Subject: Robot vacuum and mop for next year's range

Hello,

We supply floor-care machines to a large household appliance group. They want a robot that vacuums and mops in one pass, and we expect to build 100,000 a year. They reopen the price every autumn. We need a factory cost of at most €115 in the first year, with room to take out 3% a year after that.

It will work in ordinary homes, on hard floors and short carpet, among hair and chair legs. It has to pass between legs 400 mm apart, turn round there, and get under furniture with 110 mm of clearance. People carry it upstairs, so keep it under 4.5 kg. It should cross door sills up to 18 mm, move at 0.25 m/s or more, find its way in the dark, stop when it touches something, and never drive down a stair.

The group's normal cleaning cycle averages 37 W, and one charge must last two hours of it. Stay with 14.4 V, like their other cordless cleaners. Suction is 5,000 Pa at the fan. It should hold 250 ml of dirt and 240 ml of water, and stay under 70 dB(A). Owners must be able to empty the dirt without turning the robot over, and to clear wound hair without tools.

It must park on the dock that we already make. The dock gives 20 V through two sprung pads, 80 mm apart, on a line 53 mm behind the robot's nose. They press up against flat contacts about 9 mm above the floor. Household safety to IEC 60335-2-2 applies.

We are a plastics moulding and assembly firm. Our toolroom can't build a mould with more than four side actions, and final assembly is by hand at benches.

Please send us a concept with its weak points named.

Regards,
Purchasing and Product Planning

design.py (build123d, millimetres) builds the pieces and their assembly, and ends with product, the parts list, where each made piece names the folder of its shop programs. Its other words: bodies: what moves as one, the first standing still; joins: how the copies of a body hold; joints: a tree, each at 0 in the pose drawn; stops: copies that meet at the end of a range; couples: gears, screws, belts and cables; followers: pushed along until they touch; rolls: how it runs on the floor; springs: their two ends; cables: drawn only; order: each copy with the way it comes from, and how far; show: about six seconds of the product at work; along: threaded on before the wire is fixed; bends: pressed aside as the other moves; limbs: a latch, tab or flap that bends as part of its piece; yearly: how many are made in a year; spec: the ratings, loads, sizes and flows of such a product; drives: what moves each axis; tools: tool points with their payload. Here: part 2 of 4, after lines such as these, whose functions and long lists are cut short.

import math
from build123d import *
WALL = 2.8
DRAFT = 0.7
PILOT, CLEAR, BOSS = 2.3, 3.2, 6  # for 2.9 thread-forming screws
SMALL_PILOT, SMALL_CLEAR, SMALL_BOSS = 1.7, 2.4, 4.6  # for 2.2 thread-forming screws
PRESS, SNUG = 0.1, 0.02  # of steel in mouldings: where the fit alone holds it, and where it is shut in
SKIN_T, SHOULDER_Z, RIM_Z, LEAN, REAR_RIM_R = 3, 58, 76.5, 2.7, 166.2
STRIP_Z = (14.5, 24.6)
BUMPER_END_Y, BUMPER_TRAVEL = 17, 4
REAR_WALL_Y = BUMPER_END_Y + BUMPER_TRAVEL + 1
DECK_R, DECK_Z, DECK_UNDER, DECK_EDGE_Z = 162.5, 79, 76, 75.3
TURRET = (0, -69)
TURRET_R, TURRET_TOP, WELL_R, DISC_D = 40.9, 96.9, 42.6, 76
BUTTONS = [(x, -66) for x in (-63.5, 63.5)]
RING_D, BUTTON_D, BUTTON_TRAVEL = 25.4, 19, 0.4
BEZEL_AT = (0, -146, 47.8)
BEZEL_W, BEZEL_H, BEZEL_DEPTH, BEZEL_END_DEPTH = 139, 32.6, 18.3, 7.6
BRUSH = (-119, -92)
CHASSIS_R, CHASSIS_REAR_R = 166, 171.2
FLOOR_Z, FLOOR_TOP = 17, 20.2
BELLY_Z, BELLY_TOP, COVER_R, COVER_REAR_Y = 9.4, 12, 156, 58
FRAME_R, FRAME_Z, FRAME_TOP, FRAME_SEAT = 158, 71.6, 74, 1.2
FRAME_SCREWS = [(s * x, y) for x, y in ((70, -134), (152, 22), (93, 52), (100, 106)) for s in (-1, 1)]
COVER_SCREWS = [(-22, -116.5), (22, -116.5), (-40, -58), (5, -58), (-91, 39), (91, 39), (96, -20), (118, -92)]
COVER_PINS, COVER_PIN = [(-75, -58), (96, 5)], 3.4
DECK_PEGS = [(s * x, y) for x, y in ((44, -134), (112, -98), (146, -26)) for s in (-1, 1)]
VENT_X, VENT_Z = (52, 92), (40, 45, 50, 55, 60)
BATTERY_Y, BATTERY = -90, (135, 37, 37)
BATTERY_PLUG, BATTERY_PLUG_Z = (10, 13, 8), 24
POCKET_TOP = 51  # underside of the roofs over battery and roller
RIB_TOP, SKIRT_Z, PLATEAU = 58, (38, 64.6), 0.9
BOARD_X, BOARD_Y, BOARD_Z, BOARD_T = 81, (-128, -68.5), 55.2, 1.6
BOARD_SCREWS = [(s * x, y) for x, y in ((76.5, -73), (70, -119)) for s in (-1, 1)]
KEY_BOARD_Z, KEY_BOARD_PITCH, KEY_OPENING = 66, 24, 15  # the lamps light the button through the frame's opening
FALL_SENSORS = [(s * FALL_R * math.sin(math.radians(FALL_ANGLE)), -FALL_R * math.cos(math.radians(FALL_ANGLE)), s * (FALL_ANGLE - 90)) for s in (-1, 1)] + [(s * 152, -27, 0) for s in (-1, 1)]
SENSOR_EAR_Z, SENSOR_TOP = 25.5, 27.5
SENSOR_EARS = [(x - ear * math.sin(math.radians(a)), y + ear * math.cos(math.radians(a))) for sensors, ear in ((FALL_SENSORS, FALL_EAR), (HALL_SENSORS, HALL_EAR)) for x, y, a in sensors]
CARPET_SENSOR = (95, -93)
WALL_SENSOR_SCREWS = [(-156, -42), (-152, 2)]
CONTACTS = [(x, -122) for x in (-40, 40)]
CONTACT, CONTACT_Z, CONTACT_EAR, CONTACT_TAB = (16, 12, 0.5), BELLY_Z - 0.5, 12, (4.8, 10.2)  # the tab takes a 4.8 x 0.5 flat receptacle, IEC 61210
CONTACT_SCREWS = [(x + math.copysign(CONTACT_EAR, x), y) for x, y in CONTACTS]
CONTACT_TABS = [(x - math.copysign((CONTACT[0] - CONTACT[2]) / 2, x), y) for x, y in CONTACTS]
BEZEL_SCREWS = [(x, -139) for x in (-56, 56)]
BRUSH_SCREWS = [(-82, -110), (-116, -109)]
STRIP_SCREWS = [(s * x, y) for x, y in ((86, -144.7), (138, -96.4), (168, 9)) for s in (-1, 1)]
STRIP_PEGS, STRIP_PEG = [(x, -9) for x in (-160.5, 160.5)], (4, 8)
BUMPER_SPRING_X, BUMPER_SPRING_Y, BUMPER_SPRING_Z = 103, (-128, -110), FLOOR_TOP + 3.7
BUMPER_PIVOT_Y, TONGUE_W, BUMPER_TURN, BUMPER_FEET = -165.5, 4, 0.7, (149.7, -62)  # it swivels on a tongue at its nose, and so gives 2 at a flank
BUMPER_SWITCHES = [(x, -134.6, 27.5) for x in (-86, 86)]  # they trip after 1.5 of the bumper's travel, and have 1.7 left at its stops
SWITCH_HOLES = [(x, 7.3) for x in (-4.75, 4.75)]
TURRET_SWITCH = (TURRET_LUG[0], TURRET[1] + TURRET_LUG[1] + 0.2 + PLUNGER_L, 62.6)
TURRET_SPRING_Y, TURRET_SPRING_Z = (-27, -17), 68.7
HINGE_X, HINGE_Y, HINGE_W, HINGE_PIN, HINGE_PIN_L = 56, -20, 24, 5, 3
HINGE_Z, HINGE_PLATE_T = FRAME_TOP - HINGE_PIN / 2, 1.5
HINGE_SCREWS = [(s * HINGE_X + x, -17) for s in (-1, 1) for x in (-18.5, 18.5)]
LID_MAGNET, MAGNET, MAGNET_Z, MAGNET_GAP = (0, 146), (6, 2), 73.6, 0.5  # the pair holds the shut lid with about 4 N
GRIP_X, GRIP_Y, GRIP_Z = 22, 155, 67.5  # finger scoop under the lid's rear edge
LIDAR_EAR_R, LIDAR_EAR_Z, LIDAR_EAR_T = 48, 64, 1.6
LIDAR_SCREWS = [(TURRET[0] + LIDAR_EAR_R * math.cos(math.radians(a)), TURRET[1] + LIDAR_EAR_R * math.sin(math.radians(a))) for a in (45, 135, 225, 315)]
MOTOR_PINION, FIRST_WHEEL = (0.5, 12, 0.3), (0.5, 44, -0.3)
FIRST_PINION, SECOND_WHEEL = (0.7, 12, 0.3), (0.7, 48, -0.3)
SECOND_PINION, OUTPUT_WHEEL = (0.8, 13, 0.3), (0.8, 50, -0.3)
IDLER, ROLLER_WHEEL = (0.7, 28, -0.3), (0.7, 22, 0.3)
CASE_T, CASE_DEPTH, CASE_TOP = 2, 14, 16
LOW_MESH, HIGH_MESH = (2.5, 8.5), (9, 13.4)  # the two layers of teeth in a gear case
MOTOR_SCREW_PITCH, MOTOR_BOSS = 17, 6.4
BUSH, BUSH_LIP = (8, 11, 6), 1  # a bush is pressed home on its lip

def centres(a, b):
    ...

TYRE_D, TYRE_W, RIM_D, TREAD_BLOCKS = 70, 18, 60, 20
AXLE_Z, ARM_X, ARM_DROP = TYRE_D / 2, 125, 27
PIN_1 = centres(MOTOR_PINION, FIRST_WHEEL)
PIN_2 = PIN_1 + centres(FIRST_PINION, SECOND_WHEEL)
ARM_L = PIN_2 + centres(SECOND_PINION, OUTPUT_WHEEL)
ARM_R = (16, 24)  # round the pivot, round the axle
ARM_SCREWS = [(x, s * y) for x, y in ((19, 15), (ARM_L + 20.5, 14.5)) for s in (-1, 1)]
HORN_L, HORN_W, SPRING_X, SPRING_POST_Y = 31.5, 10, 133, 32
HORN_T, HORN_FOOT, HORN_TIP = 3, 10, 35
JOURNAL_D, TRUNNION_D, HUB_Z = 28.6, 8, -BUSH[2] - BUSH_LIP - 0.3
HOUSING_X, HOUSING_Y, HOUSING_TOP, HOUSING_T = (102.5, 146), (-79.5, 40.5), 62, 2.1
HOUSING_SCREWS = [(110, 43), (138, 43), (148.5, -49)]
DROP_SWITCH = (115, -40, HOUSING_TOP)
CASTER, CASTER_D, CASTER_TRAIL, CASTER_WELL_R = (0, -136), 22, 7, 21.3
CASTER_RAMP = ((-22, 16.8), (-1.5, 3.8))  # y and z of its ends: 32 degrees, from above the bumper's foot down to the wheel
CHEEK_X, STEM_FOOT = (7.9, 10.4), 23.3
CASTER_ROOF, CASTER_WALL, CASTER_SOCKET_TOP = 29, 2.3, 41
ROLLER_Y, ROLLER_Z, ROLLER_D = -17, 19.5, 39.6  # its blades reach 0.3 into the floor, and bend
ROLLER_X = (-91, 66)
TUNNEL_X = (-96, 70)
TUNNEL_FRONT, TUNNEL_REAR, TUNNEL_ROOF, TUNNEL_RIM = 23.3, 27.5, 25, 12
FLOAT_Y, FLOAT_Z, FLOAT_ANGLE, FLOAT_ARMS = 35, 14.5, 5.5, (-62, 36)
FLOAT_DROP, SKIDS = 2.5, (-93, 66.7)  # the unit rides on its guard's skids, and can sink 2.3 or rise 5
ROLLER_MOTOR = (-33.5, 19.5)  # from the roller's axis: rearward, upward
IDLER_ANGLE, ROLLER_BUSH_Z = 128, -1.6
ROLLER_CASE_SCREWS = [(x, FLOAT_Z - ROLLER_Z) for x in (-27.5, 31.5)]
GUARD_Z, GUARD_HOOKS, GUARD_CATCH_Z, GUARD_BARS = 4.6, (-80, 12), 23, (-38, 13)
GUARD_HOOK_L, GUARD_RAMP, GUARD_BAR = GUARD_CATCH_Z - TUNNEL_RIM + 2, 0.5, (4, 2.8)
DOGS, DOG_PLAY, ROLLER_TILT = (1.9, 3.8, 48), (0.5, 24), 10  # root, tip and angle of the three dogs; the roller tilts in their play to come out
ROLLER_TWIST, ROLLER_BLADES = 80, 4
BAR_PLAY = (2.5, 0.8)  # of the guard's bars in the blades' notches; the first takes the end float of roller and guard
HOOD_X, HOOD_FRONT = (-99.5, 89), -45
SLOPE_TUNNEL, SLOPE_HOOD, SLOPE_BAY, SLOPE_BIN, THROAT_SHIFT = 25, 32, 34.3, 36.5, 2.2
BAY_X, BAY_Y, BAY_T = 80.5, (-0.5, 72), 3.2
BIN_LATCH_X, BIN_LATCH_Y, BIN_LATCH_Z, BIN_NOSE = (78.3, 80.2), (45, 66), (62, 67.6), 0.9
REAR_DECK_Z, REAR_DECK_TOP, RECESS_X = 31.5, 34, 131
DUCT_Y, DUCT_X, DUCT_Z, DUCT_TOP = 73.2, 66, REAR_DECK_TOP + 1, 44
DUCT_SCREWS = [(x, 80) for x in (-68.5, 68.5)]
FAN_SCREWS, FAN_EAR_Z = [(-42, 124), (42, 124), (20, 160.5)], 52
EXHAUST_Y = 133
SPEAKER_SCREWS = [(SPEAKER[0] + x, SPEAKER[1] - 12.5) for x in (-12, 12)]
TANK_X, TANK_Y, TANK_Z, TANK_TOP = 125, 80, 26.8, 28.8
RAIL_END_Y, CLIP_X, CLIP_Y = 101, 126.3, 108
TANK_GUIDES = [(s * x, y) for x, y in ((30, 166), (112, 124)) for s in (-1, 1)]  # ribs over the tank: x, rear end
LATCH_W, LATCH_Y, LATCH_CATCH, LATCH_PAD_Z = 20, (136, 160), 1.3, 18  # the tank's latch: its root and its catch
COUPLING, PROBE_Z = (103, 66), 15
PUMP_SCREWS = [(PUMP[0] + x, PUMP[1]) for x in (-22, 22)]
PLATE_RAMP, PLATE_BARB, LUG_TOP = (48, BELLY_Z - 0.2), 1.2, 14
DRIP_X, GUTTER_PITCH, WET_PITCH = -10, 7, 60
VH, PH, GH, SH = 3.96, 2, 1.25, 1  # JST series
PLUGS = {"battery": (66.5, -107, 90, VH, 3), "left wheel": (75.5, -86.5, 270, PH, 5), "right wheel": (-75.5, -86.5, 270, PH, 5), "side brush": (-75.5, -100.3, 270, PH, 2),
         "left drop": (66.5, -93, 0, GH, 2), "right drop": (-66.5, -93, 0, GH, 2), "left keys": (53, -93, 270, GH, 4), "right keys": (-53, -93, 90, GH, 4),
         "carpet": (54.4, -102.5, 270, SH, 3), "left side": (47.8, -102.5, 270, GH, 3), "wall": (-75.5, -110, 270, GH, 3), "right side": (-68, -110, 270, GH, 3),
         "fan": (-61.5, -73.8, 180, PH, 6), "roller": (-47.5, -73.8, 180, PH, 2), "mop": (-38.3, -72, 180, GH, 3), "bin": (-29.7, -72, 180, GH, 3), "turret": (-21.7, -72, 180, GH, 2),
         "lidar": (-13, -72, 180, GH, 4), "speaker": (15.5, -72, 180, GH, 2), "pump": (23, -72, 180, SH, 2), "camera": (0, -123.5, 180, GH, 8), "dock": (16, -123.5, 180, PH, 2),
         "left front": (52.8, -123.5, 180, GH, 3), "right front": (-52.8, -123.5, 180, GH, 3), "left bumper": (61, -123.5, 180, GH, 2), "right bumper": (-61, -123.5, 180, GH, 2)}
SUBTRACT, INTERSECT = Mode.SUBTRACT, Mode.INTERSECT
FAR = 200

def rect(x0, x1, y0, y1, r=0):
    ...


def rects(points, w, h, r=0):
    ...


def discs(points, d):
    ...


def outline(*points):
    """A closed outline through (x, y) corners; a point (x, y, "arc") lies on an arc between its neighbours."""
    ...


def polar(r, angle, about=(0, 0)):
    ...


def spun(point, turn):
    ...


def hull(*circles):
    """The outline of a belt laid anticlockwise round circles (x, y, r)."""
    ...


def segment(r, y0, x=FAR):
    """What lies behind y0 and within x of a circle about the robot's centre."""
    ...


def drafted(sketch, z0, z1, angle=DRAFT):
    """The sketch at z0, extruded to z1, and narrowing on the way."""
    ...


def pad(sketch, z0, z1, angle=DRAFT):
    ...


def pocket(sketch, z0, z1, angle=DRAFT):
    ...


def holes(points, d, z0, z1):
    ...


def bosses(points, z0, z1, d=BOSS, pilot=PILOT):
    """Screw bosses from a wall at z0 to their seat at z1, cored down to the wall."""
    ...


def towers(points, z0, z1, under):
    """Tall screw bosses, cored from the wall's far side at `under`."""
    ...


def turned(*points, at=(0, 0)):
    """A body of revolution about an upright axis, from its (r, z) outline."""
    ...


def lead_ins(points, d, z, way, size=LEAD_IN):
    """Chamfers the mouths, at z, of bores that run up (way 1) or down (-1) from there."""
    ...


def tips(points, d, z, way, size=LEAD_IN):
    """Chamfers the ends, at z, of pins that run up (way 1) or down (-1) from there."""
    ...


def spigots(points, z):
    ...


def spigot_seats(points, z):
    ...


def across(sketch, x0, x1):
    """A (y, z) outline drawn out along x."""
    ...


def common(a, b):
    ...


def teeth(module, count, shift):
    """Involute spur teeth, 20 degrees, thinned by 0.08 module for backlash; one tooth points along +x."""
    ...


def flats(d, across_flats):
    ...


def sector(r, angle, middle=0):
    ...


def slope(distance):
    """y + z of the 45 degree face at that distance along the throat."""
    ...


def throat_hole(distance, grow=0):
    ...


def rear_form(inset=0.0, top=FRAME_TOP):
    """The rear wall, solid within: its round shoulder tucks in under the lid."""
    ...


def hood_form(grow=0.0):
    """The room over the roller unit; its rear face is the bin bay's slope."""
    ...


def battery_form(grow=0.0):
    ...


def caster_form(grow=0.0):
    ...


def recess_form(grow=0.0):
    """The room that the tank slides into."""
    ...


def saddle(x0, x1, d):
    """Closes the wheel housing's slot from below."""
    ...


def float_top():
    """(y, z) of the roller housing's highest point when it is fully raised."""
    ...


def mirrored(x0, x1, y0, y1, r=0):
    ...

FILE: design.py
def make_chassis():
    spring_x, (seat_y, spring_end) = BUMPER_SPRING_X, BUMPER_SPRING_Y
    sway = lambda y: (y - BUMPER_PIVOT_Y) * math.sin(math.radians(BUMPER_TURN)) + 0.4
    mouth = seat_y + BUMPER_TRAVEL + 0.3
    with BuildPart() as p:
        # Floor with its raised pockets
        extrude(Pos(0, 0, FLOOR_Z) * (discs([(0, 0)], 2 * CHASSIS_R) + segment(CHASSIS_REAR_R, REAR_WALL_Y + 2)), FLOOR_TOP - FLOOR_Z)
        rim = turned((0, FLOOR_Z), (CHASSIS_REAR_R, FLOOR_Z), (CHASSIS_REAR_R, FLOOR_TOP), (CHASSIS_REAR_R - 0.6, FRAME_Z), (0, FRAME_Z))
        add([hood_form(WALL), battery_form(WALL), caster_form(CASTER_WALL), common(recess_form(2.5), rim)])
        pad(rect(-10, 10, CASTER[1] + 19, BATTERY_Y - 20), FLOOR_TOP, CASTER_ROOF + CASTER_WALL)
        # Rear wall, open at the vents, with the ribs that carry it
        with BuildPart():
            add(rim)
            add(turned((0, FLOOR_Z), (CHASSIS_REAR_R - 3.2, FLOOR_Z), (CHASSIS_REAR_R - 2.6, FRAME_Z), (0, FRAME_Z)), mode=SUBTRACT)
            pad(mirrored(110, FAR, BAY_Y[1] - 0.2, BAY_Y[1] + 2.4) + mirrored(108, FAR, 54, 56.4) + mirrored(118.8, 121.2, 55, FAR) + mirrored(143.8, 146.2, 55, BAY_Y[1] + 1), FLOOR_TOP, RIB_TOP, 0.55)
            add(rim, mode=INTERSECT)
            add(drafted(rect(-FAR, FAR, REAR_WALL_Y + 2, FAR), FLOOR_TOP, RIB_TOP), mode=INTERSECT)
            pocket(mirrored(VENT_X[0] - 4, VENT_X[1] + 4, 120, FAR), RIB_TOP, REAR_DECK_TOP)
        # Bin bay, with a notch for the duct and ribs that guide the bin
        with BuildPart():
            pad(rect(-BAY_X - BAY_T, BAY_X + BAY_T, BAY_Y[0] - BAY_T, BAY_Y[1] + 2.5, 5), FLOOR_TOP, FRAME_Z - 0.2, 0.55)
            pocket(rect(-BAY_X, BAY_X, *BAY_Y, 2), FRAME_Z, FLOOR_TOP, 0.55)
            pocket(rect(-DUCT_X - 1.5, DUCT_X + 1.5, BAY_Y[1] - 3, BAY_Y[1] + 4), FRAME_Z, REAR_DECK_TOP)
            pad(rects([(s * (BAY_X - 2), y) for s in (-1, 1) for y in (22, 58)], 4.6, 2), FLOOR_TOP, 55, 0.55)
            pocket(mirrored(BAY_X - 3, BAY_X + BAY_T + 1, BIN_LATCH_Y[1] - 7, BIN_LATCH_Y[1] + 1), FRAME_Z, BIN_LATCH_Z[0] + 1)  # for the bin's latches
        add([hood_form(), battery_form(), caster_form(), recess_form()], mode=SUBTRACT)
        throat_hole(SLOPE_HOOD + 1.15, 2.6)
        pocket(rect(26, HOOD_X[1], -67.5, -12, 2), FLOOR_Z, 56, -DRAFT)  # roller motor and its gear case
        pad(rects([(x, float_top()[0]) for x in (-60, 10)], 2, 8), POCKET_TOP, float_top()[1], 0)
        pocket(rect(BATTERY[0] / 2, BATTERY[0] / 2 + 15, BATTERY_Y - 8, BATTERY_Y + 8), FLOOR_Z, BATTERY_PLUG_Z + 5)  # passes the pack's plug and its lead
        pocket(rects([(PLUGS["battery"][0], PLUGS["battery"][1] + VH)], 5, 12), POCKET_TOP + WALL, POCKET_TOP + 1.4, 0)  # under the battery plug's pins
        # Tank rails with a window over each, ribs that hold the tank down and stop it, and the window for its latch
        pocket(mirrored(TANK_X + 0.3, RECESS_X - 0.2, BAY_Y[1] + 2.7, RAIL_END_Y + 0.5), REAR_DECK_Z, REAR_DECK_TOP, 0)
        pad(mirrored(TANK_X + 0.5, RECESS_X + 1, BAY_Y[1] + 1, RAIL_END_Y), FLOOR_Z, FLOOR_TOP, 0)
        pad(mirrored(TANK_X + 0.5, TANK_X + 3, BAY_Y[1] + 1, RAIL_END_Y), FLOOR_TOP, TANK_Z)
        low = TANK_TOP + 0.2
        add([across(outline((BAY_Y[1] + 2, REAR_DECK_Z), (BAY_Y[1] + 2, low), (end - 6, low), (end, REAR_DECK_Z)), x - 1, x + 1) for x, end in TANK_GUIDES])
        pad(mirrored(TANK_GUIDES[1][0] + 4, TANK_GUIDES[1][0] + 6, BAY_Y[1] + 2, TANK_Y - 0.2), REAR_DECK_Z, 22)
        pocket(rect(-6, 6, LATCH_Y[1] - 9, LATCH_Y[1] + 0.2), REAR_DECK_Z, REAR_DECK_TOP, 0)
        # Wheel openings and pivot saddles
        x0, x1 = HOUSING_X
        pocket(mirrored(x0 + HOUSING_T, x1 - HOUSING_T, HOUSING_Y[0] + HOUSING_T, HOUSING_Y[1] - HOUSING_T, 4), FLOOR_Z, FLOOR_TOP, 0)
        add([saddle(s * a, s * (a + HOUSING_T), d) for s in (-1, 1) for a, d in ((x0, JOURNAL_D), (x1 - HOUSING_T, TRUNNION_D))])
        # Caster socket
        pad(discs([CASTER], 9), CASTER_ROOF + CASTER_WALL, CASTER_SOCKET_TOP)
        holes([CASTER], 4.2, CASTER_ROOF, CASTER_SOCKET_TOP)
        lead_ins([CASTER], 4.2, CASTER_SOCKET_TOP, -1)
        # Bumper: notches for its tongue, cups and pegs. The cups beside the switches stop a blow ahead, the pegs one at a flank
        pocket(rect(-TONGUE_W / 2 - 0.2, TONGUE_W / 2 + 0.2, -FAR, BUMPER_PIVOT_Y + 1.8 + BUMPER_TRAVEL, 0.8), FLOOR_Z, FLOOR_TOP, 0)
        for k, (x, y) in enumerate(STRIP_SCREWS):
            pocket(rect(x - 4.9 - sway(y), x + 4.9 + sway(y), y - 5.2, y + BUMPER_TRAVEL + (4.7 if k < 2 else 5.2), 4.8), FLOOR_Z, FLOOR_TOP, 0)
        (x, y), (w, length) = STRIP_PEGS[1], STRIP_PEG
        pocket(mirrored(x - w / 2 - sway(y), FAR, y - length / 2, y + length / 2 + BUMPER_TRAVEL, 1.5), FLOOR_Z, FLOOR_TOP, 0)
        # Spring cradles, with a bridge over a window
        pad(mirrored(spring_x - 5.9, spring_x + 5.9, mouth, spring_end + 2), FLOOR_TOP, FLOOR_TOP + 9.3)
        pocket(mirrored(spring_x - 3.9, spring_x + 3.9, mouth + 5, spring_end + 0.1), FLOOR_TOP + 9.3, FLOOR_TOP)
        pocket(mirrored(spring_x - 3.9, spring_x + 3.9, mouth - 0.3, mouth + 5.4), FLOOR_Z, FLOOR_TOP + 7.5)
        # Exhaust wall, the carpet sensor's sleeve, stiffening ribs, and forks for the roller housing's pivots
        add(common(drafted(rect(-FAR, -46, EXHAUST_Y - 2.4, EXHAUST_Y), REAR_DECK_TOP, 66, 0.6), turned((0, 0), (170.4, 0), (169.6, RIB_TOP + 2), (165, 70), (0, 70))))
        pad(discs([CARPET_SENSOR], 22), FLOOR_TOP, FLOOR_TOP + 8)
        pad(rects([(x, -57.5) for x in (-62, -18, 20)], 1.8, 23.5), FLOOR_TOP, 40, 0.55)
        pad(rects([(x, BATTERY_Y + y) for x in (-30, 30) for y in (-17, 17)], 12, 1.6), POCKET_TOP + WALL, BOARD_Z, 0)
        pad(rects([(x + dx, FLOAT_Y + dy) for x in FLOAT_ARMS for dx in (-7.2, 7.2) for dy in (-3.15, 3.15)], 4.2, 1.8), FLOOR_Z, BELLY_TOP + 0.3, 4)
        pad(rects([(-88, 103)], 2.2, 58) + rects([(-104, 90)], 32, 2.2), REAR_DECK_TOP, RIB_TOP, 0.55)
        # Ribs under the floor, which the bottom cover lies on
        pad(rects([(0, y) for y in (42, 52)], 168, 2) + rects([(x, 47) for x in range(-75, 76, 25)], 2, 10) + rects([(-26, -64.5), (-26, -51.5)], 100, 2), FLOOR_Z, BELLY_TOP + 0.1)
        # Bosses
        towers(FRAME_SCREWS[:6], FLOOR_TOP, FRAME_Z - FRAME_SEAT, FLOOR_Z)
        towers(FRAME_SCREWS[6:], REAR_DECK_TOP, FRAME_Z - FRAME_SEAT, REAR_DECK_Z)
        towers(BOARD_SCREWS, FLOOR_TOP, BOARD_Z, FLOOR_Z)
        bosses(SENSOR_EARS, FLOOR_TOP, SENSOR_EAR_Z, SMALL_BOSS, SMALL_PILOT)
        bosses(BRUSH_SCREWS, FLOOR_TOP, 27.5)
        holes(BRUSH_SCREWS, 2, FLOOR_TOP, FLOOR_TOP - 1)
        bosses(BEZEL_SCREWS, FLOOR_TOP, BEZEL_AT[2] - BEZEL_H / 2)
        bosses(WALL_SENSOR_SCREWS, FLOOR_TOP, 36)
        bosses(FAN_SCREWS, REAR_DECK_TOP, FAN_EAR_Z - 2)
        bosses(PUMP_SCREWS + SPEAKER_SCREWS, REAR_DECK_TOP, 42)
        bosses([(x + dx, y + dy) for x, y, _ in BUMPER_SWITCHES for dx, dy in SWITCH_HOLES], FLOOR_TOP, BUMPER_SWITCHES[0][2], SMALL_BOSS, SMALL_PILOT)
        bosses([(TURRET_SWITCH[0] + dx, TURRET_SWITCH[1] + dy) for dx, dy in SWITCH_HOLES], POCKET_TOP + WALL, TURRET_SWITCH[2], SMALL_BOSS, SMALL_PILOT)
        pad(discs(CONTACT_SCREWS, SMALL_BOSS), FLOOR_TOP, 25.2)
        holes(CONTACT_SCREWS, SMALL_PILOT, FLOOR_Z, 23.8)
        from_below = COVER_SCREWS + [(COUPLING[0] + 8, COUPLING[1] - 1)]
        pad(discs(from_below, BOSS + 0.2), FLOOR_TOP, 27)
        holes(from_below, PILOT, FLOOR_Z, 25.5)
        # Holes in the floor
        holes([(s * x, y) for x, y in HOUSING_SCREWS for s in (-1, 1)], CLEAR, FLOOR_Z, FLOOR_TOP)
        holes(DUCT_SCREWS, CLEAR, REAR_DECK_Z, REAR_DECK_TOP)
        spigot_seats([(s * x, y) for x, y in HOUSING_SCREWS[::2] for s in (-1, 1)], FLOOR_TOP)
        spigot_seats(DUCT_SCREWS, REAR_DECK_TOP)
        holes(COVER_PINS, COVER_PIN + 0.3, FLOOR_Z, FLOOR_TOP)
        lead_ins(COVER_PINS, COVER_PIN + 0.3, FLOOR_Z, 1, 0.8)
        pocket(rects(CONTACT_TABS, 1.6, CONTACT_TAB[0] + 0.4), FLOOR_Z, FLOOR_TOP, 0)
        holes([(COUPLING[0] + x, COUPLING[1]) for x in (0, DRIP_X)], 5.5, FLOOR_Z, FLOOR_TOP)
        holes([BRUSH], 12.4, FLOOR_Z, FLOOR_TOP)
        holes([CARPET_SENSOR], 15, FLOOR_Z, FLOOR_TOP)
        holes([CARPET_SENSOR], 18, FLOOR_TOP, FLOOR_TOP + 8)
        lead_ins([CARPET_SENSOR], 18, FLOOR_TOP + 8, -1, 0.6)
        lead_ins([BRUSH], 12.4, FLOOR_TOP, -1)
        for x, y, turn in FALL_SENSORS:
            pocket(spun((x, y), turn) * rects([(0, 0)], 6.4, 17.4, 1), FLOOR_Z, FLOOR_TOP, 0)
    return p.part


def vent_slots():
    x0, x1 = VENT_X
    slots = rects([(s * (x0 + x1) / 2, z) for s in (-1, 1) for z in VENT_Z], x1 - x0, 3.2, 1.2)
    return [Plane.XZ * s for s in drafted(slots, -172, -138, 0.6)]


def make_frame():
    """The top plate under deck and lid, with the rear wall."""
    foot = STRIP_Z[0]
    hinges = [(s * HINGE_X, HINGE_Y) for s in (-1, 1)]
    with BuildPart() as p:
        add(rear_form())
        add(rear_form(SKIN_T, FRAME_Z), mode=SUBTRACT)
        pad(discs([(0, 0)], 2 * REAR_RIM_R - 1) - discs([(0, 0)], 2 * DECK_R + 1), FRAME_TOP, FRAME_TOP + 0.8, 20)
        pocket(rect(-FAR, FAR, -FAR, REAR_WALL_Y + 0.6), foot, 80)
        extrude(Pos(0, 0, FRAME_Z) * discs([(0, 0)], 2 * FRAME_R), FRAME_TOP - FRAME_Z)
        pocket(rect(-RECESS_X, RECESS_X, 0, FAR), foot, REAR_DECK_Z - 0.2)  # tank
        pocket(rect(-6, 6, 0, FAR), foot, REAR_DECK_Z + LATCH_CATCH + 0.3)  # its catches
        add(vent_slots(), mode=SUBTRACT)
        # Blisters over the wheels, ribs, and the skirts behind the bumper
        pad(mirrored(HOUSING_X[0] - 2.5, ARM_X + 5.5, -15, 15, 4), FRAME_TOP, FRAME_TOP + 1.7, 0)
        pocket(mirrored(HOUSING_X[0] - 0.5, ARM_X + 3.5, -13, 13, 2), FRAME_Z, FRAME_TOP - 0.3, 0)
        pad(rects([(0, -126.5)], 116, 1.6) + rects([(s * 112, 56) for s in (-1, 1)], 1.6, 20) + mirrored(84, 146, 45, 46.6), FRAME_Z, FRAME_Z - 3, 0)
        with BuildPart():
            add(turned((FRAME_R - 2.6, FRAME_Z), (FRAME_R, FRAME_Z), (FRAME_R - 0.35, SKIRT_Z[0]), (FRAME_R - 2.25, SKIRT_Z[0])))
            pocket(rect(-BEZEL_W / 2 - 5, BEZEL_W / 2 + 5, -FAR, -100) + rect(-FAR, FAR, HOUSING_Y[0] - 5, FAR), SKIRT_Z[0], SKIRT_Z[1])
            pocket(rect(-FAR, FAR, BUMPER_END_Y - 3, FAR), SKIRT_Z[0], FRAME_Z)
        # Raised field between the seats
        seats = discs(BUTTONS, RING_D + 5) + discs(DECK_PEGS, 13) + discs(FRAME_SCREWS, 9) + rects([(s * HINGE_X, -14) for s in (-1, 1)], 47, 36, 2)
        pad(discs([(0, 0)], 2 * FRAME_R - 2) - seats, FRAME_TOP, FRAME_TOP + PLATEAU, 0)
        # Hinge grooves and slots
        reach = HINGE_W / 2 + HINGE_PIN_L + 0.3
        pad(rects(hinges, 2 * reach + 4, HINGE_PIN + 4.4, 1), FRAME_Z, HINGE_Z - HINGE_PIN / 2 - 2.2)
        add([across(hull((HINGE_Y, HINGE_Z, HINGE_PIN / 2), (HINGE_Y, 80, HINGE_PIN / 2 + 0.1)), x - reach, x + reach) for x, _ in hinges], mode=SUBTRACT)
        pocket(rects([(x, y + 9) for x, y in hinges], HINGE_W + 0.8, 25), FRAME_TOP, 66)
        # Finger scoop and magnet seat for the lid
        add(common(drafted(rect(-GRIP_X - 2.4, GRIP_X + 2.4, GRIP_Y - 2.4, FAR, 7.4), FRAME_Z, GRIP_Z - 2.4, 3)[0], rear_form(1)))
        pocket(rect(-GRIP_X, GRIP_X, GRIP_Y, FAR, 5), FRAME_TOP + 1, GRIP_Z, 3)
        seat = MAGNET_Z - MAGNET_GAP
        pad(discs([LID_MAGNET], MAGNET[0] + 5), FRAME_Z, seat - MAGNET[1] - 1.6, 0)
        holes([LID_MAGNET], MAGNET[0] + 4.4, seat, FRAME_TOP + PLATEAU)
        holes([LID_MAGNET], MAGNET[0] + 0.1, seat, seat - MAGNET[1])
        # Bosses for hinge plates, lidar and key boards; seats for the frame's screws
        pad(discs(HINGE_SCREWS, SMALL_BOSS + 0.6), FRAME_Z, HINGE_Z - HINGE_PIN / 2 - 2.2)
        holes(HINGE_SCREWS, SMALL_PILOT, 66, FRAME_TOP)
        key_screws = [(x + s * KEY_BOARD_PITCH / 2, y) for x, y in BUTTONS for s in (-1, 1)]
        pad(discs(key_screws, SMALL_BOSS + 0.2), FRAME_Z, KEY_BOARD_Z + BOARD_T)
        holes(key_screws, SMALL_PILOT, KEY_BOARD_Z, FRAME_TOP - 0.9)
        pad(discs(LIDAR_SCREWS, BOSS + 2.6), FRAME_Z, LIDAR_EAR_Z + 4.3)  # shoulders, which leave the guard's ears 0.3 of play
        pad(discs(LIDAR_SCREWS, BOSS + 0.2), LIDAR_EAR_Z + 4.3, LIDAR_EAR_Z + 2, 0)
        tips(LIDAR_SCREWS, BOSS + 0.2, LIDAR_EAR_Z + 2, 1)
        front, rear = TURRET_SPRING_Y
        pad(rect(-3.8, 3.8, front + 2.5, rear + 1.6) - rect(-2.2, 2.2, front, rear), FRAME_Z, LIDAR_EAR_Z + 2.3)  # cradle of the turret's spring
        holes(LIDAR_SCREWS, PILOT, LIDAR_EAR_Z, FRAME_TOP + PLATEAU)
        pad(discs(FRAME_SCREWS, 10), FRAME_Z, FRAME_Z - FRAME_SEAT, 0)
        holes(FRAME_SCREWS, 6.4, FRAME_TOP - FRAME_SEAT, FRAME_TOP)
        holes(FRAME_SCREWS, CLEAR, 69, FRAME_TOP - FRAME_SEAT)
        # Openings
        pocket(discs([TURRET], 2 * WELL_R + 0.2), FRAME_Z, FRAME_TOP + PLATEAU, -1)
        holes(BUTTONS, KEY_OPENING, FRAME_Z, FRAME_TOP)
        holes(DECK_PEGS, 8, FRAME_Z, FRAME_TOP)
        pocket(rect(-BAY_X, BAY_X, *BAY_Y, 2), FRAME_Z, FRAME_TOP + PLATEAU, -1)
    return p.part


def belly(inset=0.0):
    """All that lies above the bottom cover's underside (inset 0) or, inset by its wall, above its inside."""
    z, top, ramp = BELLY_Z + inset, FLOOR_Z, 1.6 * inset
    with BuildPart() as p:
        pad(rect(-FAR, FAR, -FAR, -80 - inset), top, z, 10)
        pad(rect(-103.5 + inset, 103.5 - inset, -100, COVER_REAR_Y - inset, 5 - inset), top, z, 10)
        add(turned((0, z), (COVER_R - 7 - ramp / 2, z), (COVER_R - ramp, top - 2), (COVER_R - ramp, top), (0, top)), mode=INTERSECT)
        add(turned((0, 14.8 + inset), (33 + inset / 3, 14.8 + inset), (47 + inset / 3, z), (47 + inset / 3, 0), (0, 0), at=BRUSH), mode=SUBTRACT)
    return p.part


def roller_opening():
    return rect(TUNNEL_X[0] - 1, HOOD_X[1], HOOD_FRONT, ROLLER_Y + TUNNEL_REAR + 4, 2) + rect(56, HOOD_X[1], -50, 19.5, 2)


def make_bottom_cover():
    with BuildPart() as p:
        add(belly())
        add(belly(BELLY_TOP - BELLY_Z), mode=SUBTRACT)
        pad(discs(COVER_SCREWS, 9.8), FLOOR_Z, BELLY_TOP, -DRAFT)
        pocket(discs(COVER_SCREWS, 6.4), BELLY_Z, FLOOR_Z - 2)
        holes(COVER_SCREWS, CLEAR, FLOOR_Z - 2, FLOOR_Z)
        # Pins that find the chassis, and skids that lift a threshold onto the wiping plate's ramp
        pad(discs(COVER_PINS, COVER_PIN + 0.1), BELLY_TOP, FLOOR_TOP + 1.5, 0.55)
        tips(COVER_PINS, COVER_PIN, FLOOR_TOP + 1.5, -1, 0.8)
        end = PLATE_RAMP[0] - 1
        add([across(outline((end - 10, BELLY_Z), (end - 2, BELLY_Z - 1.4), (end, BELLY_Z - 1.4), (end, BELLY_Z)), x - 1, x + 1) for x in (-75, 0, 75)])
        # Openings. The sinking roller housing's arms come to rest on the ends of their notches
        rest = FLOAT_Y - (FLOAT_Z - 2 - BELLY_TOP) / math.tan(math.radians(FLOAT_DROP))
        pocket(roller_opening() + [rect(x - 5.5, x + 5.5, 0, rest) for x in FLOAT_ARMS], BELLY_Z, BELLY_TOP + 1.5, 0)
        pocket(discs([CASTER], 2 * CASTER_WELL_R) + discs([CARPET_SENSOR], 20) + discs([BRUSH], 13), BELLY_Z, FLOOR_Z)
        for x, y, turn in FALL_SENSORS[:2]:
            pocket(spun((x, y), turn) * rects([(math.copysign(4, x), 0)], 17, 20, 2), BELLY_Z, FLOOR_Z)
        pocket(rects(CONTACTS, CONTACT[0] + 0.8, CONTACT[1] + 0.8), BELLY_Z, BELLY_TOP, 0)
    return p.part


def make_contact():
    """Its crown looks down through the bottom cover. One leg is screwed to the floor; the other stands on it, and passes it as a tab."""
    (length, wide, t), (tab, tab_l), h = CONTACT, CONTACT_TAB, FLOOR_Z - CONTACT_Z
    w, end = length / 2, CONTACT_EAR + 3.5
    with BuildPart() as p:
        with BuildSketch(Plane.XZ) as s:
            add(outline((-w, h + tab_l), (-w, 0), (w, 0), (w, h - t), (end, h - t), (end, h), (w - t, h), (w - t, t), (t - w, t), (t - w, h + tab_l)))
            corners = lambda *points: [v for v in s.vertices() if any(math.dist((v.X, v.Y), point) < 0.01 for point in points)]
            fillet(corners((-w, 0), (w, 0), (w - t, h)), 2 * t)
            fillet(corners((t - w, t), (w - t, t), (w, h - t)), t)
        extrude(amount=wide / 2, both=True)
        for side in (-1, 1):
            shoulder = [(tab / 2, h), (wide, h), (wide, h + tab_l), (tab / 2 - 0.9, h + tab_l), (tab / 2, h + tab_l - 0.9)]
            add(across(outline(*[(side * y, z) for y, z in shoulder]), -w - 1, 0), mode=SUBTRACT)
        holes([(CONTACT_EAR, 0)], SMALL_CLEAR, h - t, h)
    return p.part


# ======== Wheel modules. An arm's x runs from pivot to axle, its z outward

def arm_plan(inset=0.0):
    return hull((0, 0, ARM_R[0] - inset), (ARM_L, 0, ARM_R[1] - inset))


def barb_window(grow=0.0):
    return drafted(rect(-4 - grow, -1.7 + grow, HORN_L - 1.6 - grow, HORN_L + 1.6 + grow), -12, 10.6 + 2 * grow, 0.55)[0]


def bush_seat(point, z, way):
    """A bush is pressed in at z, up (way 1) or down (-1), as far as a lip."""
    bore, outside, length = BUSH
    holes([point], outside - PRESS, z, z + way * length)
    holes([point], bore + 1, z + way * length, z + way * (length + BUSH_LIP + 0.5))
    lead_ins([point], outside - PRESS, z, way)


def pin_seats(points):
    """Blind seats for the gear pins, in a gear case's floor."""
    holes(points, 2 - SNUG, 0, CASE_T)
    lead_ins(points, 2 - SNUG, CASE_T, -1, 0.3)


def make_left_arm_case():
    """The horn's back leans by the arm's drop: it lands flat on its stop, and its wide root takes the blow of a wheel that springs out."""
    w, drop = HORN_W / 2, math.radians(ARM_DROP)
    back = [(w / math.cos(drop) + (HORN_L - y) * math.tan(drop), y) for y in (HORN_FOOT, HORN_TIP)]
    with BuildPart() as p:
        pad(arm_plan(), 0, CASE_DEPTH, 1)
        pad(outline((-w, HORN_FOOT), *back, (-w, HORN_TIP)), 0, HORN_T, 1)
        pocket(arm_plan(2), CASE_DEPTH, CASE_T, 1)
        pad(discs(ARM_SCREWS[2:], SMALL_BOSS + 0.6), 0, CASE_T, 1)
        bosses(ARM_SCREWS, CASE_T, CASE_DEPTH, SMALL_BOSS, SMALL_PILOT)
        # Horn with the spring's barbed peg, and the finger for the drop switch
        pad(rect(-1.1, 1.1, ARM_R[0] - 1, HORN_L) + rect(-HORN_W / 2, HORN_W / 2, ARM_R[0] - 1.8, ARM_R[0] + 0.6), CASE_T, 4.9, 0)
        pad(discs([(0, HORN_L)], 4.2), CASE_T, 12)
        pad(discs([(0, HORN_L)], 4.2), 0, -12)
        pad(rect(-3.5, -1, HORN_L - 1.2, HORN_L + 1.2), 10.6, 12, 0)
        add(barb_window(), mode=SUBTRACT)
        # Motor sleeve, whose end is the inner journal
        pad(discs([(0, 0)], JOURNAL_D + 2.1), 0, -19.8, 0.8)
        pad(discs([(0, 0)], JOURNAL_D), -19.8, -22.6, 0.8)
        pocket(discs([(0, 0)], 25.2), -22.6, 0, 0.55)
        lead_ins([(0, 0)], 25.2, -22.6, 1, 0.3)
        holes([(0, 0)], MOTOR_BOSS + 0.05, 0, CASE_T)  # the motor's pilot
        lead_ins([(0, 0)], MOTOR_BOSS + 0.05, 0, 1, 0.3)
        holes([(0, s * MOTOR_SCREW_PITCH / 2) for s in (-1, 1)], 2.8, 0, CASE_T)
        # Bush boss and dust lip
        pad(discs([(ARM_L, 0)], 15.4), 0, -BUSH[2] - BUSH_LIP)
        pad(discs([(ARM_L, 0)], 44) - discs([(ARM_L, 0)], 41.2), 0, -3, 0)
        bush_seat((ARM_L, 0), 0, -1)
        holes([(ARM_L, 0)], BUSH[1] + 0.7, 0, CASE_T)
        pad(discs([(PIN_2, 0)], 4), 0, -0.9, 0)
        pin_seats([(PIN_1, 0), (PIN_2, 0)])
    return p.part


def make_right_arm_case():
    with BuildPart() as p:
        mirror(make_left_arm_case(), Plane.XZ)
    return p.part


def pin_caps(points):
    """Blind seats for the gear pins, in a gear case's lid."""
    pad(discs(points, 4.6), CASE_TOP, CASE_TOP + 1.3, 0)
    holes(points, 2.05, CASE_DEPTH, CASE_TOP + 0.1)
    lead_ins(points, 2.05, CASE_DEPTH, 1, 0.5)


def make_arm_lid():
    with BuildPart() as p:
        pad(arm_plan() + discs(ARM_SCREWS[2:], SMALL_BOSS + 0.6), CASE_DEPTH, CASE_TOP, 0)
        pad(arm_plan(2.3) - arm_plan(3.4) - discs(ARM_SCREWS, 7) - rect(PIN_1 + 8, ARM_L + 4, -30, 30), CASE_DEPTH, CASE_DEPTH - 1.2, 0)
        pad(discs([(ARM_L, 0)], 14.6), CASE_DEPTH, 10)
        pad(discs([(0, 0)], 11.5), CASE_TOP, CASE_TOP + 2.3, 0)
        pad(discs([(0, 0)], TRUNNION_D), CASE_TOP + 2.3, CASE_TOP + 5, 0)
        # Ribs that carry the trunnion's load to the screws, and a lip that keeps the bush in
        pad(Sketch() + [hull((0, 0, 2.5), (0.8 * x, 0.8 * y, 1)) for x, y in ARM_SCREWS[:2] + [(PIN_1 + 3, 0)]], CASE_TOP, CASE_TOP + 2, 0)
        pocket(discs([(0, 0)], 3.4), CASE_DEPTH, CASE_TOP + 3.2)
        pad(discs([(ARM_L, 0)], 14.6), CASE_TOP, CASE_TOP + 1.3, 0)
        bush_seat((ARM_L, 0), CASE_TOP - BUSH[2], 1)
        tips([(0, 0)], TRUNNION_D, CASE_TOP + 5, -1)
        pin_caps([(PIN_1, 0), (PIN_2, 0)])
        holes(ARM_SCREWS, SMALL_CLEAR, CASE_DEPTH, CASE_TOP)
    return p.part


def pinion(shaft):
    """The shaft's flats drive it; its hub ends just under the case's lid, so it can't walk off."""
    with BuildPart() as p:
        pad(teeth(*MOTOR_PINION), 4.4, 8.6, 0)
        pad(discs([(0, 0)], 4.9), 8.6, CASE_DEPTH - 0.4, 0.5)
        pocket(flats(shaft - SNUG, shaft - 0.4 - SNUG), 4.4, 8.6, 0)
        pocket(discs([(0, 0)], 2.6), CASE_DEPTH - 0.4, 8.6, 0.5)
        lead_ins([(0, 0)], shaft - SNUG, 4.4, 1, 0.3)
    return p.part


def make_wheel_pinion():
    return pinion(2)


def make_roller_pinion():
    return pinion(2.3)


def make_first_gear():
    with BuildPart() as p:
        pad(teeth(*FIRST_WHEEL), 5.2, 8, 0)
        pad(teeth(*FIRST_PINION), 8, CASE_DEPTH - 0.3, 0)
        pad(discs([(0, 0)], 4.4), 5.2, CASE_T + 0.3, 0)
        holes([(0, 0)], 2.2, 0, CASE_DEPTH)
        lead_ins([(0, 0)], 2.2, CASE_T + 0.3, 1, 0.3)
    return p.part


def make_second_gear():
    with BuildPart() as p:
        pad(teeth(*SECOND_WHEEL), *HIGH_MESH, 0)
        pad(teeth(*SECOND_PINION), HIGH_MESH[0], CASE_T + 0.3, 0)
        pocket(discs([(0, 0)], 27.5) - discs([(0, 0)], 6), HIGH_MESH[1], HIGH_MESH[0] + 2.2, 0)
        pad(discs([(0, 0)], 6), HIGH_MESH[1], CASE_DEPTH - 0.3, 0)
        holes([(0, 0)], 2.2, 0, CASE_DEPTH)
        lead_ins([(0, 0)], 2.2, CASE_T + 0.3, 1, 0.3)
    return p.part


def make_output_gear():
    """The last wheel with the axle, which has two flats for the hub."""
    low, high = LOW_MESH
    web = discs([(0, 0)], 32.5)
    with BuildPart() as p:
        pad(teeth(*OUTPUT_WHEEL), low, high, 0)
        pocket(web, low, low + 1.8, 0)
        pocket(web, high, high - 1.8, 0)
        pad(discs([(0, 0)], 10.6), low + 1.8, 0.2)
        pad(discs([(0, 0)], 10.6), high - 1.8, 9.8)
        pad(discs([(0, 0)], 7.86), 9.8, CASE_TOP, 0.55)
        pad(discs([(0, 0)], 7.86), 0.2, HUB_Z, 0.55)
        pad(flats(7.7, 6.2), HUB_Z, -14, 0.55)
        tips([(0, 0)], 7.75, CASE_TOP, -1)
        tips([(0, 0)], 7.6, -14, 1, 0.7)
        pocket(discs([(0, 0)], 4.6), CASE_TOP, -4.5, 0.6)
        pocket(discs([(0, 0)], PILOT + 0.05), -14, -4.5, 0.55)
    return p.part


def make_wheel_hub():
    r = RIM_D / 2
    with BuildPart() as p:
        add(turned((0, -16), (r - 2.2, -16), (r - 2.1, -1 - TYRE_W), (r - 0.05, -1 - TYRE_W), (r, -15), (r - 0.15, -1), (r - 2, -1), (r - 2.3, -14), (24.4, -14), (24.2, -1), (22.8, -1), (22.6, -14),
                   (6.3, -14), (6.2, HUB_Z), (0, HUB_Z)))
        with PolarLocations(0, 6):
            add(drafted(rect(5.5, 23.5, -0.8, 0.8), -14, HUB_Z - 0.7))
            add(drafted(rect(r - 1, r + 1, -1.2, 1.2), -15, -1.5) + drafted(rect(r - 1, r + 1, -1.2, 1.2), -15, -18.5))  # keys for the tyre
        pocket(flats(8, 6.4), HUB_Z, -14, 0.5)
        lead_ins([(0, 0)], 7.4, HUB_Z, -1, 0.6)
        holes([(0, 0)], CLEAR, -16, -14)
    return p.part


def make_tyre():
    r, mid = TYRE_D / 2, -1 - TYRE_W / 2
    with BuildPart() as p:
        for way, first in ((1, 0), (-1, 180 / TREAD_BLOCKS)):
            with BuildSketch(mode=Mode.PRIVATE) as tread:
                Circle(r)
                with PolarLocations(r, TREAD_BLOCKS, first):
                    Rectangle(4, 3.4, mode=SUBTRACT)
            pad(tread.sketch, mid, mid + way * TYRE_W / 2, 0)
        holes([(0, 0)], RIM_D - 2, 0, -20)
        add(make_wheel_hub(), mode=SUBTRACT)
    return p.part

def housing_form(inset=0.0):
    (x0, x1), (y0, y1) = HOUSING_X, HOUSING_Y
    with BuildPart() as p:
        pad(rect(x0 + inset, x1 - inset, y0 + inset, y1 - inset, 6 - inset), FLOOR_TOP, HOUSING_TOP - inset, 0.55)
        add(common(across(discs([(0, AXLE_Z)], TYRE_D + 6.7 - 2 * inset), x0 - 1, x1), drafted(rect(x0 + inset, ARM_X + 3.3 - inset, -34, 34), FLOOR_TOP, 75, 0.55)))
    return p.part


def make_left_wheel_housing():
    (x0, x1), drop = HOUSING_X, math.radians(ARM_DROP)
    stop = HORN_L * math.sin(drop) - ARM_L + HORN_W / 2  # where the dropped horn meets the roof
    switch_screws = [(DROP_SWITCH[0] + x, DROP_SWITCH[1] + y) for x, y in SWITCH_HOLES]
    with BuildPart() as p:
        add(housing_form())
        pad(discs(HOUSING_SCREWS, BOSS + 1), FLOOR_TOP, 28.5)
        add(housing_form(HOUSING_T), mode=SUBTRACT)
        spigots(HOUSING_SCREWS[::2], FLOOR_TOP)
        holes(HOUSING_SCREWS, PILOT, FLOOR_Z, 27.3)
        for a, d in ((x0 - 1, JOURNAL_D), (x1 - 3, TRUNNION_D)):
            add(across(hull((-ARM_L, AXLE_Z, d / 2 + 0.15), (-ARM_L, 10, d / 2 + 0.5)), a, a + 4), mode=SUBTRACT)
        pocket(rect(112, SPRING_X + 4.8, -ARM_L - 6, stop) + rect(SPRING_X - 4.6, SPRING_X + 4.8, -ARM_L, SPRING_POST_Y - 9), HOUSING_TOP - HOUSING_T, HOUSING_TOP, 0)
        # The spring's hook lies on gussets that tie its post to the rear wall; above them the post bears 2 MPa
        pad(discs([(SPRING_X, SPRING_POST_Y)], 4.2), HOUSING_TOP, FRAME_Z - 0.4)
        tips([(SPRING_X, SPRING_POST_Y)], 4, FRAME_Z - 0.4, -1)
        gussets = rect(SPRING_X - 1, SPRING_X + 1, SPRING_POST_Y, HOUSING_Y[1] - 0.6) + rects([(SPRING_X, SPRING_POST_Y)], 14, 2)
        pad(gussets, HOUSING_TOP, AXLE_Z + HORN_L - 0.6)
        pad(rect(ARM_X + CASE_DEPTH, ARM_X + CASE_TOP, -4, 4), HOUSING_TOP - HOUSING_T, AXLE_Z + ARM_R[1], 0)  # the raised arm's stop
        pad(discs(switch_screws, SMALL_BOSS), HOUSING_TOP - HOUSING_T, 54.5)
        holes(switch_screws, SMALL_PILOT, 54, HOUSING_TOP)
    return p.part


def make_right_wheel_housing():
    with BuildPart() as p:
        mirror(make_left_wheel_housing(), Plane.YZ)
    return p.part


def coil(outer, wire, length):
    """The room that a coil spring fills"""
    with BuildPart() as p:
        extrude(discs([(0, 0)], outer) - discs([(0, 0)], outer - 2 * wire), length)
    return p.part


HOOK_REACH, INITIAL_TENSION = 2.45, 3.4  # from a peg's axis to the wire behind it; newtons wound into the wheel spring
WHEEL_SPRING_Y = (-ARM_L - HOOK_REACH, SPRING_POST_Y + HOOK_REACH)
WHEEL_SPRING = (8, 0.9, WHEEL_SPRING_Y[1] - WHEEL_SPRING_Y[0])  # outside, wire, fitted length; its hooks lie round the horn's peg and the housing's post
BUMPER_SPRING = (7, 0.5, BUMPER_SPRING_Y[1] - BUMPER_SPRING_Y[0])
TURRET_SPRING = (4, 0.35, TURRET_SPRING_Y[1] - TURRET_SPRING_Y[0])
WHEEL_COILS, BUMPER_COILS, TURRET_COILS = (47.25, 57), (11, 21.5), (8, 13)  # turns, free length


def make_wheel_spring():
    """The room that its coils fill, between two crossed hooks that are drawn shut and end at the middle of their wire"""
    outer, wire, length = WHEEL_SPRING
    r = (outer - wire) / 2
    with BuildPart() as p:
        add(Pos(0, 0, 1.5 * r) * coil(outer, wire, length - 3 * r))
        with Locations(Pos(0, 0, r) * Rot(90, 0, 0), Pos(0, 0, length - r) * Rot(0, 90, 0)):
            Torus(r, wire / 2)
        add(cylinder(2 * outer, length), mode=INTERSECT)
    return p.part


def make_bumper_spring():
    return coil(*BUMPER_SPRING)


def make_turret_spring():
    return coil(*TURRET_SPRING)


# ======== Caster

def fork_form(inset=0.0):
    return turned((0, 7.5), (20.5 - inset, 7.5), (20.3 - inset, 14), (18 - inset * 0.85, 21 - inset * 0.5, "arc"), (10, 25.5 - inset), (0, 25.5 - inset))


def fork_ramp(rise=0.0):
    """All that lies under the fork's ramp."""
    (y0, z0), (y1, z1) = CASTER_RAMP
    return across(outline((y0, z0 + rise), (y1, z1 + rise), (y1, 0), (y0, 0)), -25, 25)


def through_cheeks(sketch):
    inner, outer = CHEEK_X
    return [across(sketch, x0, x1) for x0, x1 in ((-outer - 0.1, 0.5 - inner), (inner - 0.5, outer + 0.1))]


def make_caster_fork():
    """A skirt round the wheel, which trails toward +y. Skirt and cheeks are cut to a ramp that lifts the nose over a threshold.
    The axle snaps into the cheeks past two fingers, so the wheel pulls out by hand to be cleared of hair."""
    y, z, low = CASTER_TRAIL, CASTER_D / 2, CASTER_RAMP[1][1]
    with BuildPart() as p:
        add(fork_form())
        add(fork_form(1.9), mode=SUBTRACT)
        add(common(drafted(mirrored(*CHEEK_X, -22, 22), 26, 7.5, 0.6), fork_form(1)))
        pad(mirrored(CHEEK_X[0] + 0.2, CHEEK_X[1] - 0.2, -10, y - 4.3), 7.5, low)
        add(turned((12.8, 7.5), (21, BELLY_Z + 0.4), (21, 7.5)), mode=SUBTRACT)
        add(fork_ramp(), mode=SUBTRACT)
        seat = outline((y - 1.9, 7.5), (y - 0.95, z - 1.9), (y - 0.95, z - 1.4), (y - 1.55, z - 0.6), (y - 1.55, 27), (y + 0.2, 27), (y - 0.5, z + 1.47), (y + 0.6, z + 1.43, "arc"), (y + 1.55, z), (y + 1.6, z - 2.3), (y + 2.3, 7.5))
        add(common(drafted(mirrored(CHEEK_X[1] - 1, CHEEK_X[1] + 2, y + 0.3, y + 4.5), 26, 8.5, 0.6), fork_form(1)))  # end stops for the axle
        add(through_cheeks(seat), mode=SUBTRACT)
        pocket(mirrored(CHEEK_X[0] - 0.5, CHEEK_X[1] + 0.5, y - 4.3, y - 2.9), 7.5, z + 7.5, 0.6)
        pad(discs([(0, 0)], 8), 25.5, CASTER_ROOF - 0.8, 0)
        pad(discs([(0, 0)], 8), 24, STEM_FOOT - 1.1, 0)
        holes([(0, 0)], 4, STEM_FOOT, CASTER_ROOF)
        lead_ins([(0, 0)], 4, CASTER_ROOF - 0.8, -1)
    return p.part


def make_caster_wheel():
    r = CASTER_D / 2
    with BuildPart() as p:
        add(turned((1.6, -7.7), (3.5, -7.7), (3.65, -1), (r - 2.6, -1), (r - 2.5, -6.5), (r - 1.3, -6.5), (r, 0, "arc"), (r - 1.3, 6.5), (r - 2.5, 6.5), (r - 2.6, 1), (3.65, 1), (3.5, 7.7), (1.6, 7.7)))
    return p.part


STEM_L = CASTER_SOCKET_TOP + 0.3 - STEM_FOOT


def make_caster_stem():
    with BuildPart() as p:
        add(turned((0, 0), (1.7, 0), (2.02, 0.4), (2.02, STEM_L), (3.5, STEM_L), (3.5, STEM_L + 1.1), (3.1, STEM_L + 1.5), (0, STEM_L + 1.5)))
    return p.part


# ======== Roller unit. In its gear case x runs rearward from the roller's axis, y up, z outward

IDLER_AT = polar(centres(IDLER, ROLLER_WHEEL), IDLER_ANGLE)
_way = math.degrees(math.atan2(ROLLER_MOTOR[1] - IDLER_AT[1], ROLLER_MOTOR[0] - IDLER_AT[0]))
FIRST_AT = polar(centres(FIRST_PINION, IDLER), _way - math.degrees(math.acos(math.dist(IDLER_AT, ROLLER_MOTOR) / 2 / PIN_1)), IDLER_AT)
ROLLER_LID_SCREWS = [(11.8, 7.2), (-20.5, -0.5), (-37.5, 35.4)]
ROLLER_MOTOR_SCREWS = [polar(8, a, ROLLER_MOTOR) for a in (110, 290)]


def tunnel_form(inset=0.0):
    """The roller's chamber: round ahead, sloped behind where the throat leaves it."""
    r, rear, top, rim = TUNNEL_FRONT - inset, ROLLER_Y + TUNNEL_REAR - inset, ROLLER_Z + TUNNEL_ROOF - inset, FLOAT_Z
    front, face, middle = ROLLER_Y - r, slope(SLOPE_TUNNEL - inset), (ROLLER_Y, top - r)
    side = outline((front - 0.1, TUNNEL_RIM), (rear, TUNNEL_RIM), (rear, rim), (rear - 0.2, face - rear + 0.2), (face - top, top), (ROLLER_Y, top), (*polar(r, 135, middle), "arc"), polar(r, 179, middle), (front - 0.1, rim))
    ends = rect(TUNNEL_X[0] + inset, TUNNEL_X[1] - inset, -60, 30)
    with BuildPart() as p:
        add(across(side, TUNNEL_X[0] - 1, TUNNEL_X[1] + 1))
        add(drafted(ends, TUNNEL_RIM, 50, 0.55), mode=INTERSECT)
    return p.part


def pin_dimple(reach=1):
    """Takes the seat of the idler's pin, and so clocks the gear case."""
    return across(discs([(ROLLER_Y + IDLER_AT[0], ROLLER_Z + IDLER_AT[1])], 4.4), TUNNEL_X[1] - 1.1, TUNNEL_X[1] + reach)


def make_roller_housing():
    x0, x1 = TUNNEL_X
    front, rear = ROLLER_Y - TUNNEL_FRONT, ROLLER_Y + TUNNEL_REAR
    with BuildPart() as p:
        add(tunnel_form())
        for x in FLOAT_ARMS:
            pad(rect(x - 5, x + 5, rear - 1, FLOAT_Y), FLOAT_Z - 2, FLOAT_Z + 2, 0)
            add(across(discs([(FLOAT_Y, FLOAT_Z)], 4.6), x - 9.3, x + 9.3))
            add(common(across(outline((rear - 1, FLOAT_Z), (26, FLOAT_Z), (26, FLOAT_Z + 2), (rear - 1, 25)), x - 2, x + 2), drafted(rect(x - 1.1, x + 1.1, 0, 40), FLOAT_Z, 26)))
        pad(rects([(x, y) for x in GUARD_HOOKS for y in (front + 0.2, rear - 0.2)], 10, 2.6), TUNNEL_RIM, GUARD_CATCH_Z, 0.55)  # ledges for the guard's latches
        for y, z in ROLLER_CASE_SCREWS:
            inward = -math.copysign(4.5, y)
            add(across(discs([(ROLLER_Y + y, FLOAT_Z)], 6) + rects([(ROLLER_Y + y + inward / 2, FLOAT_Z)], 5.5, 4), x1 - 10, x1))
            add(across(discs([(ROLLER_Y + y, FLOAT_Z)], PILOT), x1 - 8.6, x1), mode=SUBTRACT)
        add(tunnel_form(2.2), mode=SUBTRACT)
        add(pin_dimple(), mode=SUBTRACT)
        throat_hole(SLOPE_TUNNEL - 1.1)
        add(across(hull((ROLLER_Y, ROLLER_Z, 7.55), (ROLLER_Y, 5, 7.85)), x1 - 4, x1 + 1), mode=SUBTRACT)
        add(across(hull((ROLLER_Y, ROLLER_Z, 6.1), (ROLLER_Y, 5, 6.3)), x0 - 1, x0 + 4), mode=SUBTRACT)
    return p.part


def roller_case_plan(inset=0.0):
    return hull((0, 0, 12 - inset), (*FIRST_AT, 15.6 - inset), (*ROLLER_MOTOR, 15 - inset))


def make_roller_case():
    with BuildPart() as p:
        lugs = Sketch() + [hull((x, y, 3.8), (x * 0.3, 6, 8)) for x, y in ROLLER_CASE_SCREWS]
        pad(roller_case_plan(), 0, CASE_DEPTH, 1)
        pocket(roller_case_plan(1.8), CASE_DEPTH, CASE_T, 1)
        pad(discs(ROLLER_LID_SCREWS, SMALL_BOSS + 0.6) + lugs, 0, CASE_T, 1)
        bosses(ROLLER_LID_SCREWS, CASE_T, CASE_DEPTH, SMALL_BOSS, SMALL_PILOT)
        pad(discs([(0, 0)], 14.8), 0, ROLLER_BUSH_Z - BUSH_LIP)  # pilot in the housing's end wall
        tips([(0, 0)], 14.7, ROLLER_BUSH_Z - BUSH_LIP, 1)
        pad(discs([(0, 0)], 15.2), CASE_T, ROLLER_BUSH_Z + BUSH[2], 0)
        bush_seat((0, 0), ROLLER_BUSH_Z + BUSH[2], -1)
        holes([ROLLER_MOTOR], 10.1, 0, CASE_T)
        lead_ins([ROLLER_MOTOR], 10.1, 0, 1, 0.3)
        holes(ROLLER_MOTOR_SCREWS, 2.8, 0, CASE_T)
        pad(discs([IDLER_AT, FIRST_AT], 4) - discs([ROLLER_MOTOR], 28.2), 0, -0.9, 0)
        pin_seats([IDLER_AT, FIRST_AT])
        holes(ROLLER_CASE_SCREWS, CLEAR, 0, CASE_T)
    return p.part


def make_roller_case_lid():
    with BuildPart() as p:
        pad(roller_case_plan() + discs(ROLLER_LID_SCREWS, SMALL_BOSS + 0.6), CASE_DEPTH, CASE_TOP, 0)
        pin_caps([IDLER_AT, FIRST_AT])
        holes([(0, 0)], 7.4, CASE_DEPTH, CASE_TOP)
        lead_ins([(0, 0)], 7.4, CASE_DEPTH, 1)
        holes(ROLLER_LID_SCREWS, SMALL_CLEAR, CASE_DEPTH, CASE_TOP)
    return p.part


def make_idler():
    with BuildPart() as p:
        pad(teeth(*IDLER), *HIGH_MESH, 0)
        pocket(discs([(0, 0)], 13.5) - discs([(0, 0)], 5), HIGH_MESH[1], HIGH_MESH[0] + 2.2, 0)
        pad(discs([(0, 0)], 4.4), HIGH_MESH[0], CASE_T + 0.3, 0.5)
        pad(discs([(0, 0)], 5), HIGH_MESH[1], CASE_DEPTH - 0.3, 0)
        holes([(0, 0)], 2.2, 0, CASE_DEPTH)
        lead_ins([(0, 0)], 2.2, CASE_T + 0.3, 1, 0.3)
    return p.part


def dogs(gap=0.0, turn=0.0):
    root, tip, angle = DOGS
    return discs([(0, 0)], 2 * (root + gap)) + [sector(tip + gap, angle + turn, middle) for middle in (0, 120, 240)]


def make_roller_gear():
    """The last wheel, with three dogs that drive the roller. Their radial flanks bear flat over 5 mm, with 2 MPa at the motor's peak."""
    with BuildPart() as p:
        pad(teeth(*ROLLER_WHEEL), *HIGH_MESH, 0)
        pad(discs([(0, 0)], 7.2), HIGH_MESH[1], CASE_TOP, 0)
        pad(discs([(0, 0)], 10), HIGH_MESH[0], ROLLER_BUSH_Z + BUSH[2] + 0.2)
        pad(discs([(0, 0)], 8), HIGH_MESH[0], -3, 0.55)
        pad(dogs(), -3, -12, 0.6)
        tips([(0, 0)], 2 * DOGS[1], -12, 1, 0.6)
        tips([(0, 0)], 7.2, CASE_TOP, -1, 0.3)
        pocket(discs([(0, 0)], 4), CASE_TOP, -2, 0.6)
    return p.part


ROLLER_L = ROLLER_X[1] - ROLLER_X[0]


def make_roller_core():
    """A tube, open at z = 0, where the bearing's plug goes in; the mouth of the drive's socket at the far end is flared, so that the roller can tilt."""
    with BuildPart() as p:
        add(turned((7, 0), (12, 0), (12, 2), (9.6, 2), (8.2, ROLLER_L - 9), (6.9, ROLLER_L - 8), (6.8, ROLLER_L), (0, ROLLER_L), (0, ROLLER_L - 10), (5.6, ROLLER_L - 10)))
        mouth = DOGS[1] + DOG_PLAY[0] + 0.1
        pocket(dogs(*DOG_PLAY), ROLLER_L - 3, ROLLER_L - 10, 0.5)
        add(turned((0, ROLLER_L - 3), (mouth, ROLLER_L - 3), (mouth + 0.9, ROLLER_L), (0, ROLLER_L)), mode=SUBTRACT)
        lead_ins([(0, 0)], 14, 0, 1)
    return p.part


def make_roller_plug():
    with BuildPart() as p:
        add(turned((0, 7.5), (1.5 - SNUG, 7.5), (1.5 - SNUG, -1.2), (3.4, -1.2), (3.4, 0), (7, 0), (6.93, 8), (5.2, 8), (5.1, 2), (3.5, 2), (3.4, 8.8), (0, 8.8)))
        lead_ins([(0, 0)], 3 - 2 * SNUG, -1.2, 1, 0.3)
    return p.part


def make_roller_sleeve():
    """Four soft blades. They wind a little less than their pitch, so the jaw between two of them draws straight out."""
    with BuildPart() as p:
        with BuildSketch(mode=Mode.PRIVATE) as section:
            Circle(11.2)
            with PolarLocations(0, ROLLER_BLADES, 45 - ROLLER_TWIST / 2):
                add(outline((10, -1.1), (ROLLER_D / 2, -0.6), (ROLLER_D / 2, 0.6), (10, 1.1)))
        add(Pos(0, 0, 2) * Solid.extrude_linear_with_rotation(section.face(), (0, 0, 0), (0, 0, ROLLER_L - 11), ROLLER_TWIST))
        for x in GUARD_BARS:
            z, half = x - ROLLER_X[0], GUARD_BAR[0] / 2
            low, high = z - half - BAR_PLAY[0], z + half + BAR_PLAY[1]
            add(turned((11.4, low), (21, low - 0.6), (21, high + 0.6), (11.4, high)), mode=SUBTRACT)
        add(turned((0, 2), (9.6, 2), (8.2, ROLLER_L - 9), (0, ROLLER_L - 9)), mode=SUBTRACT)
    return p.part
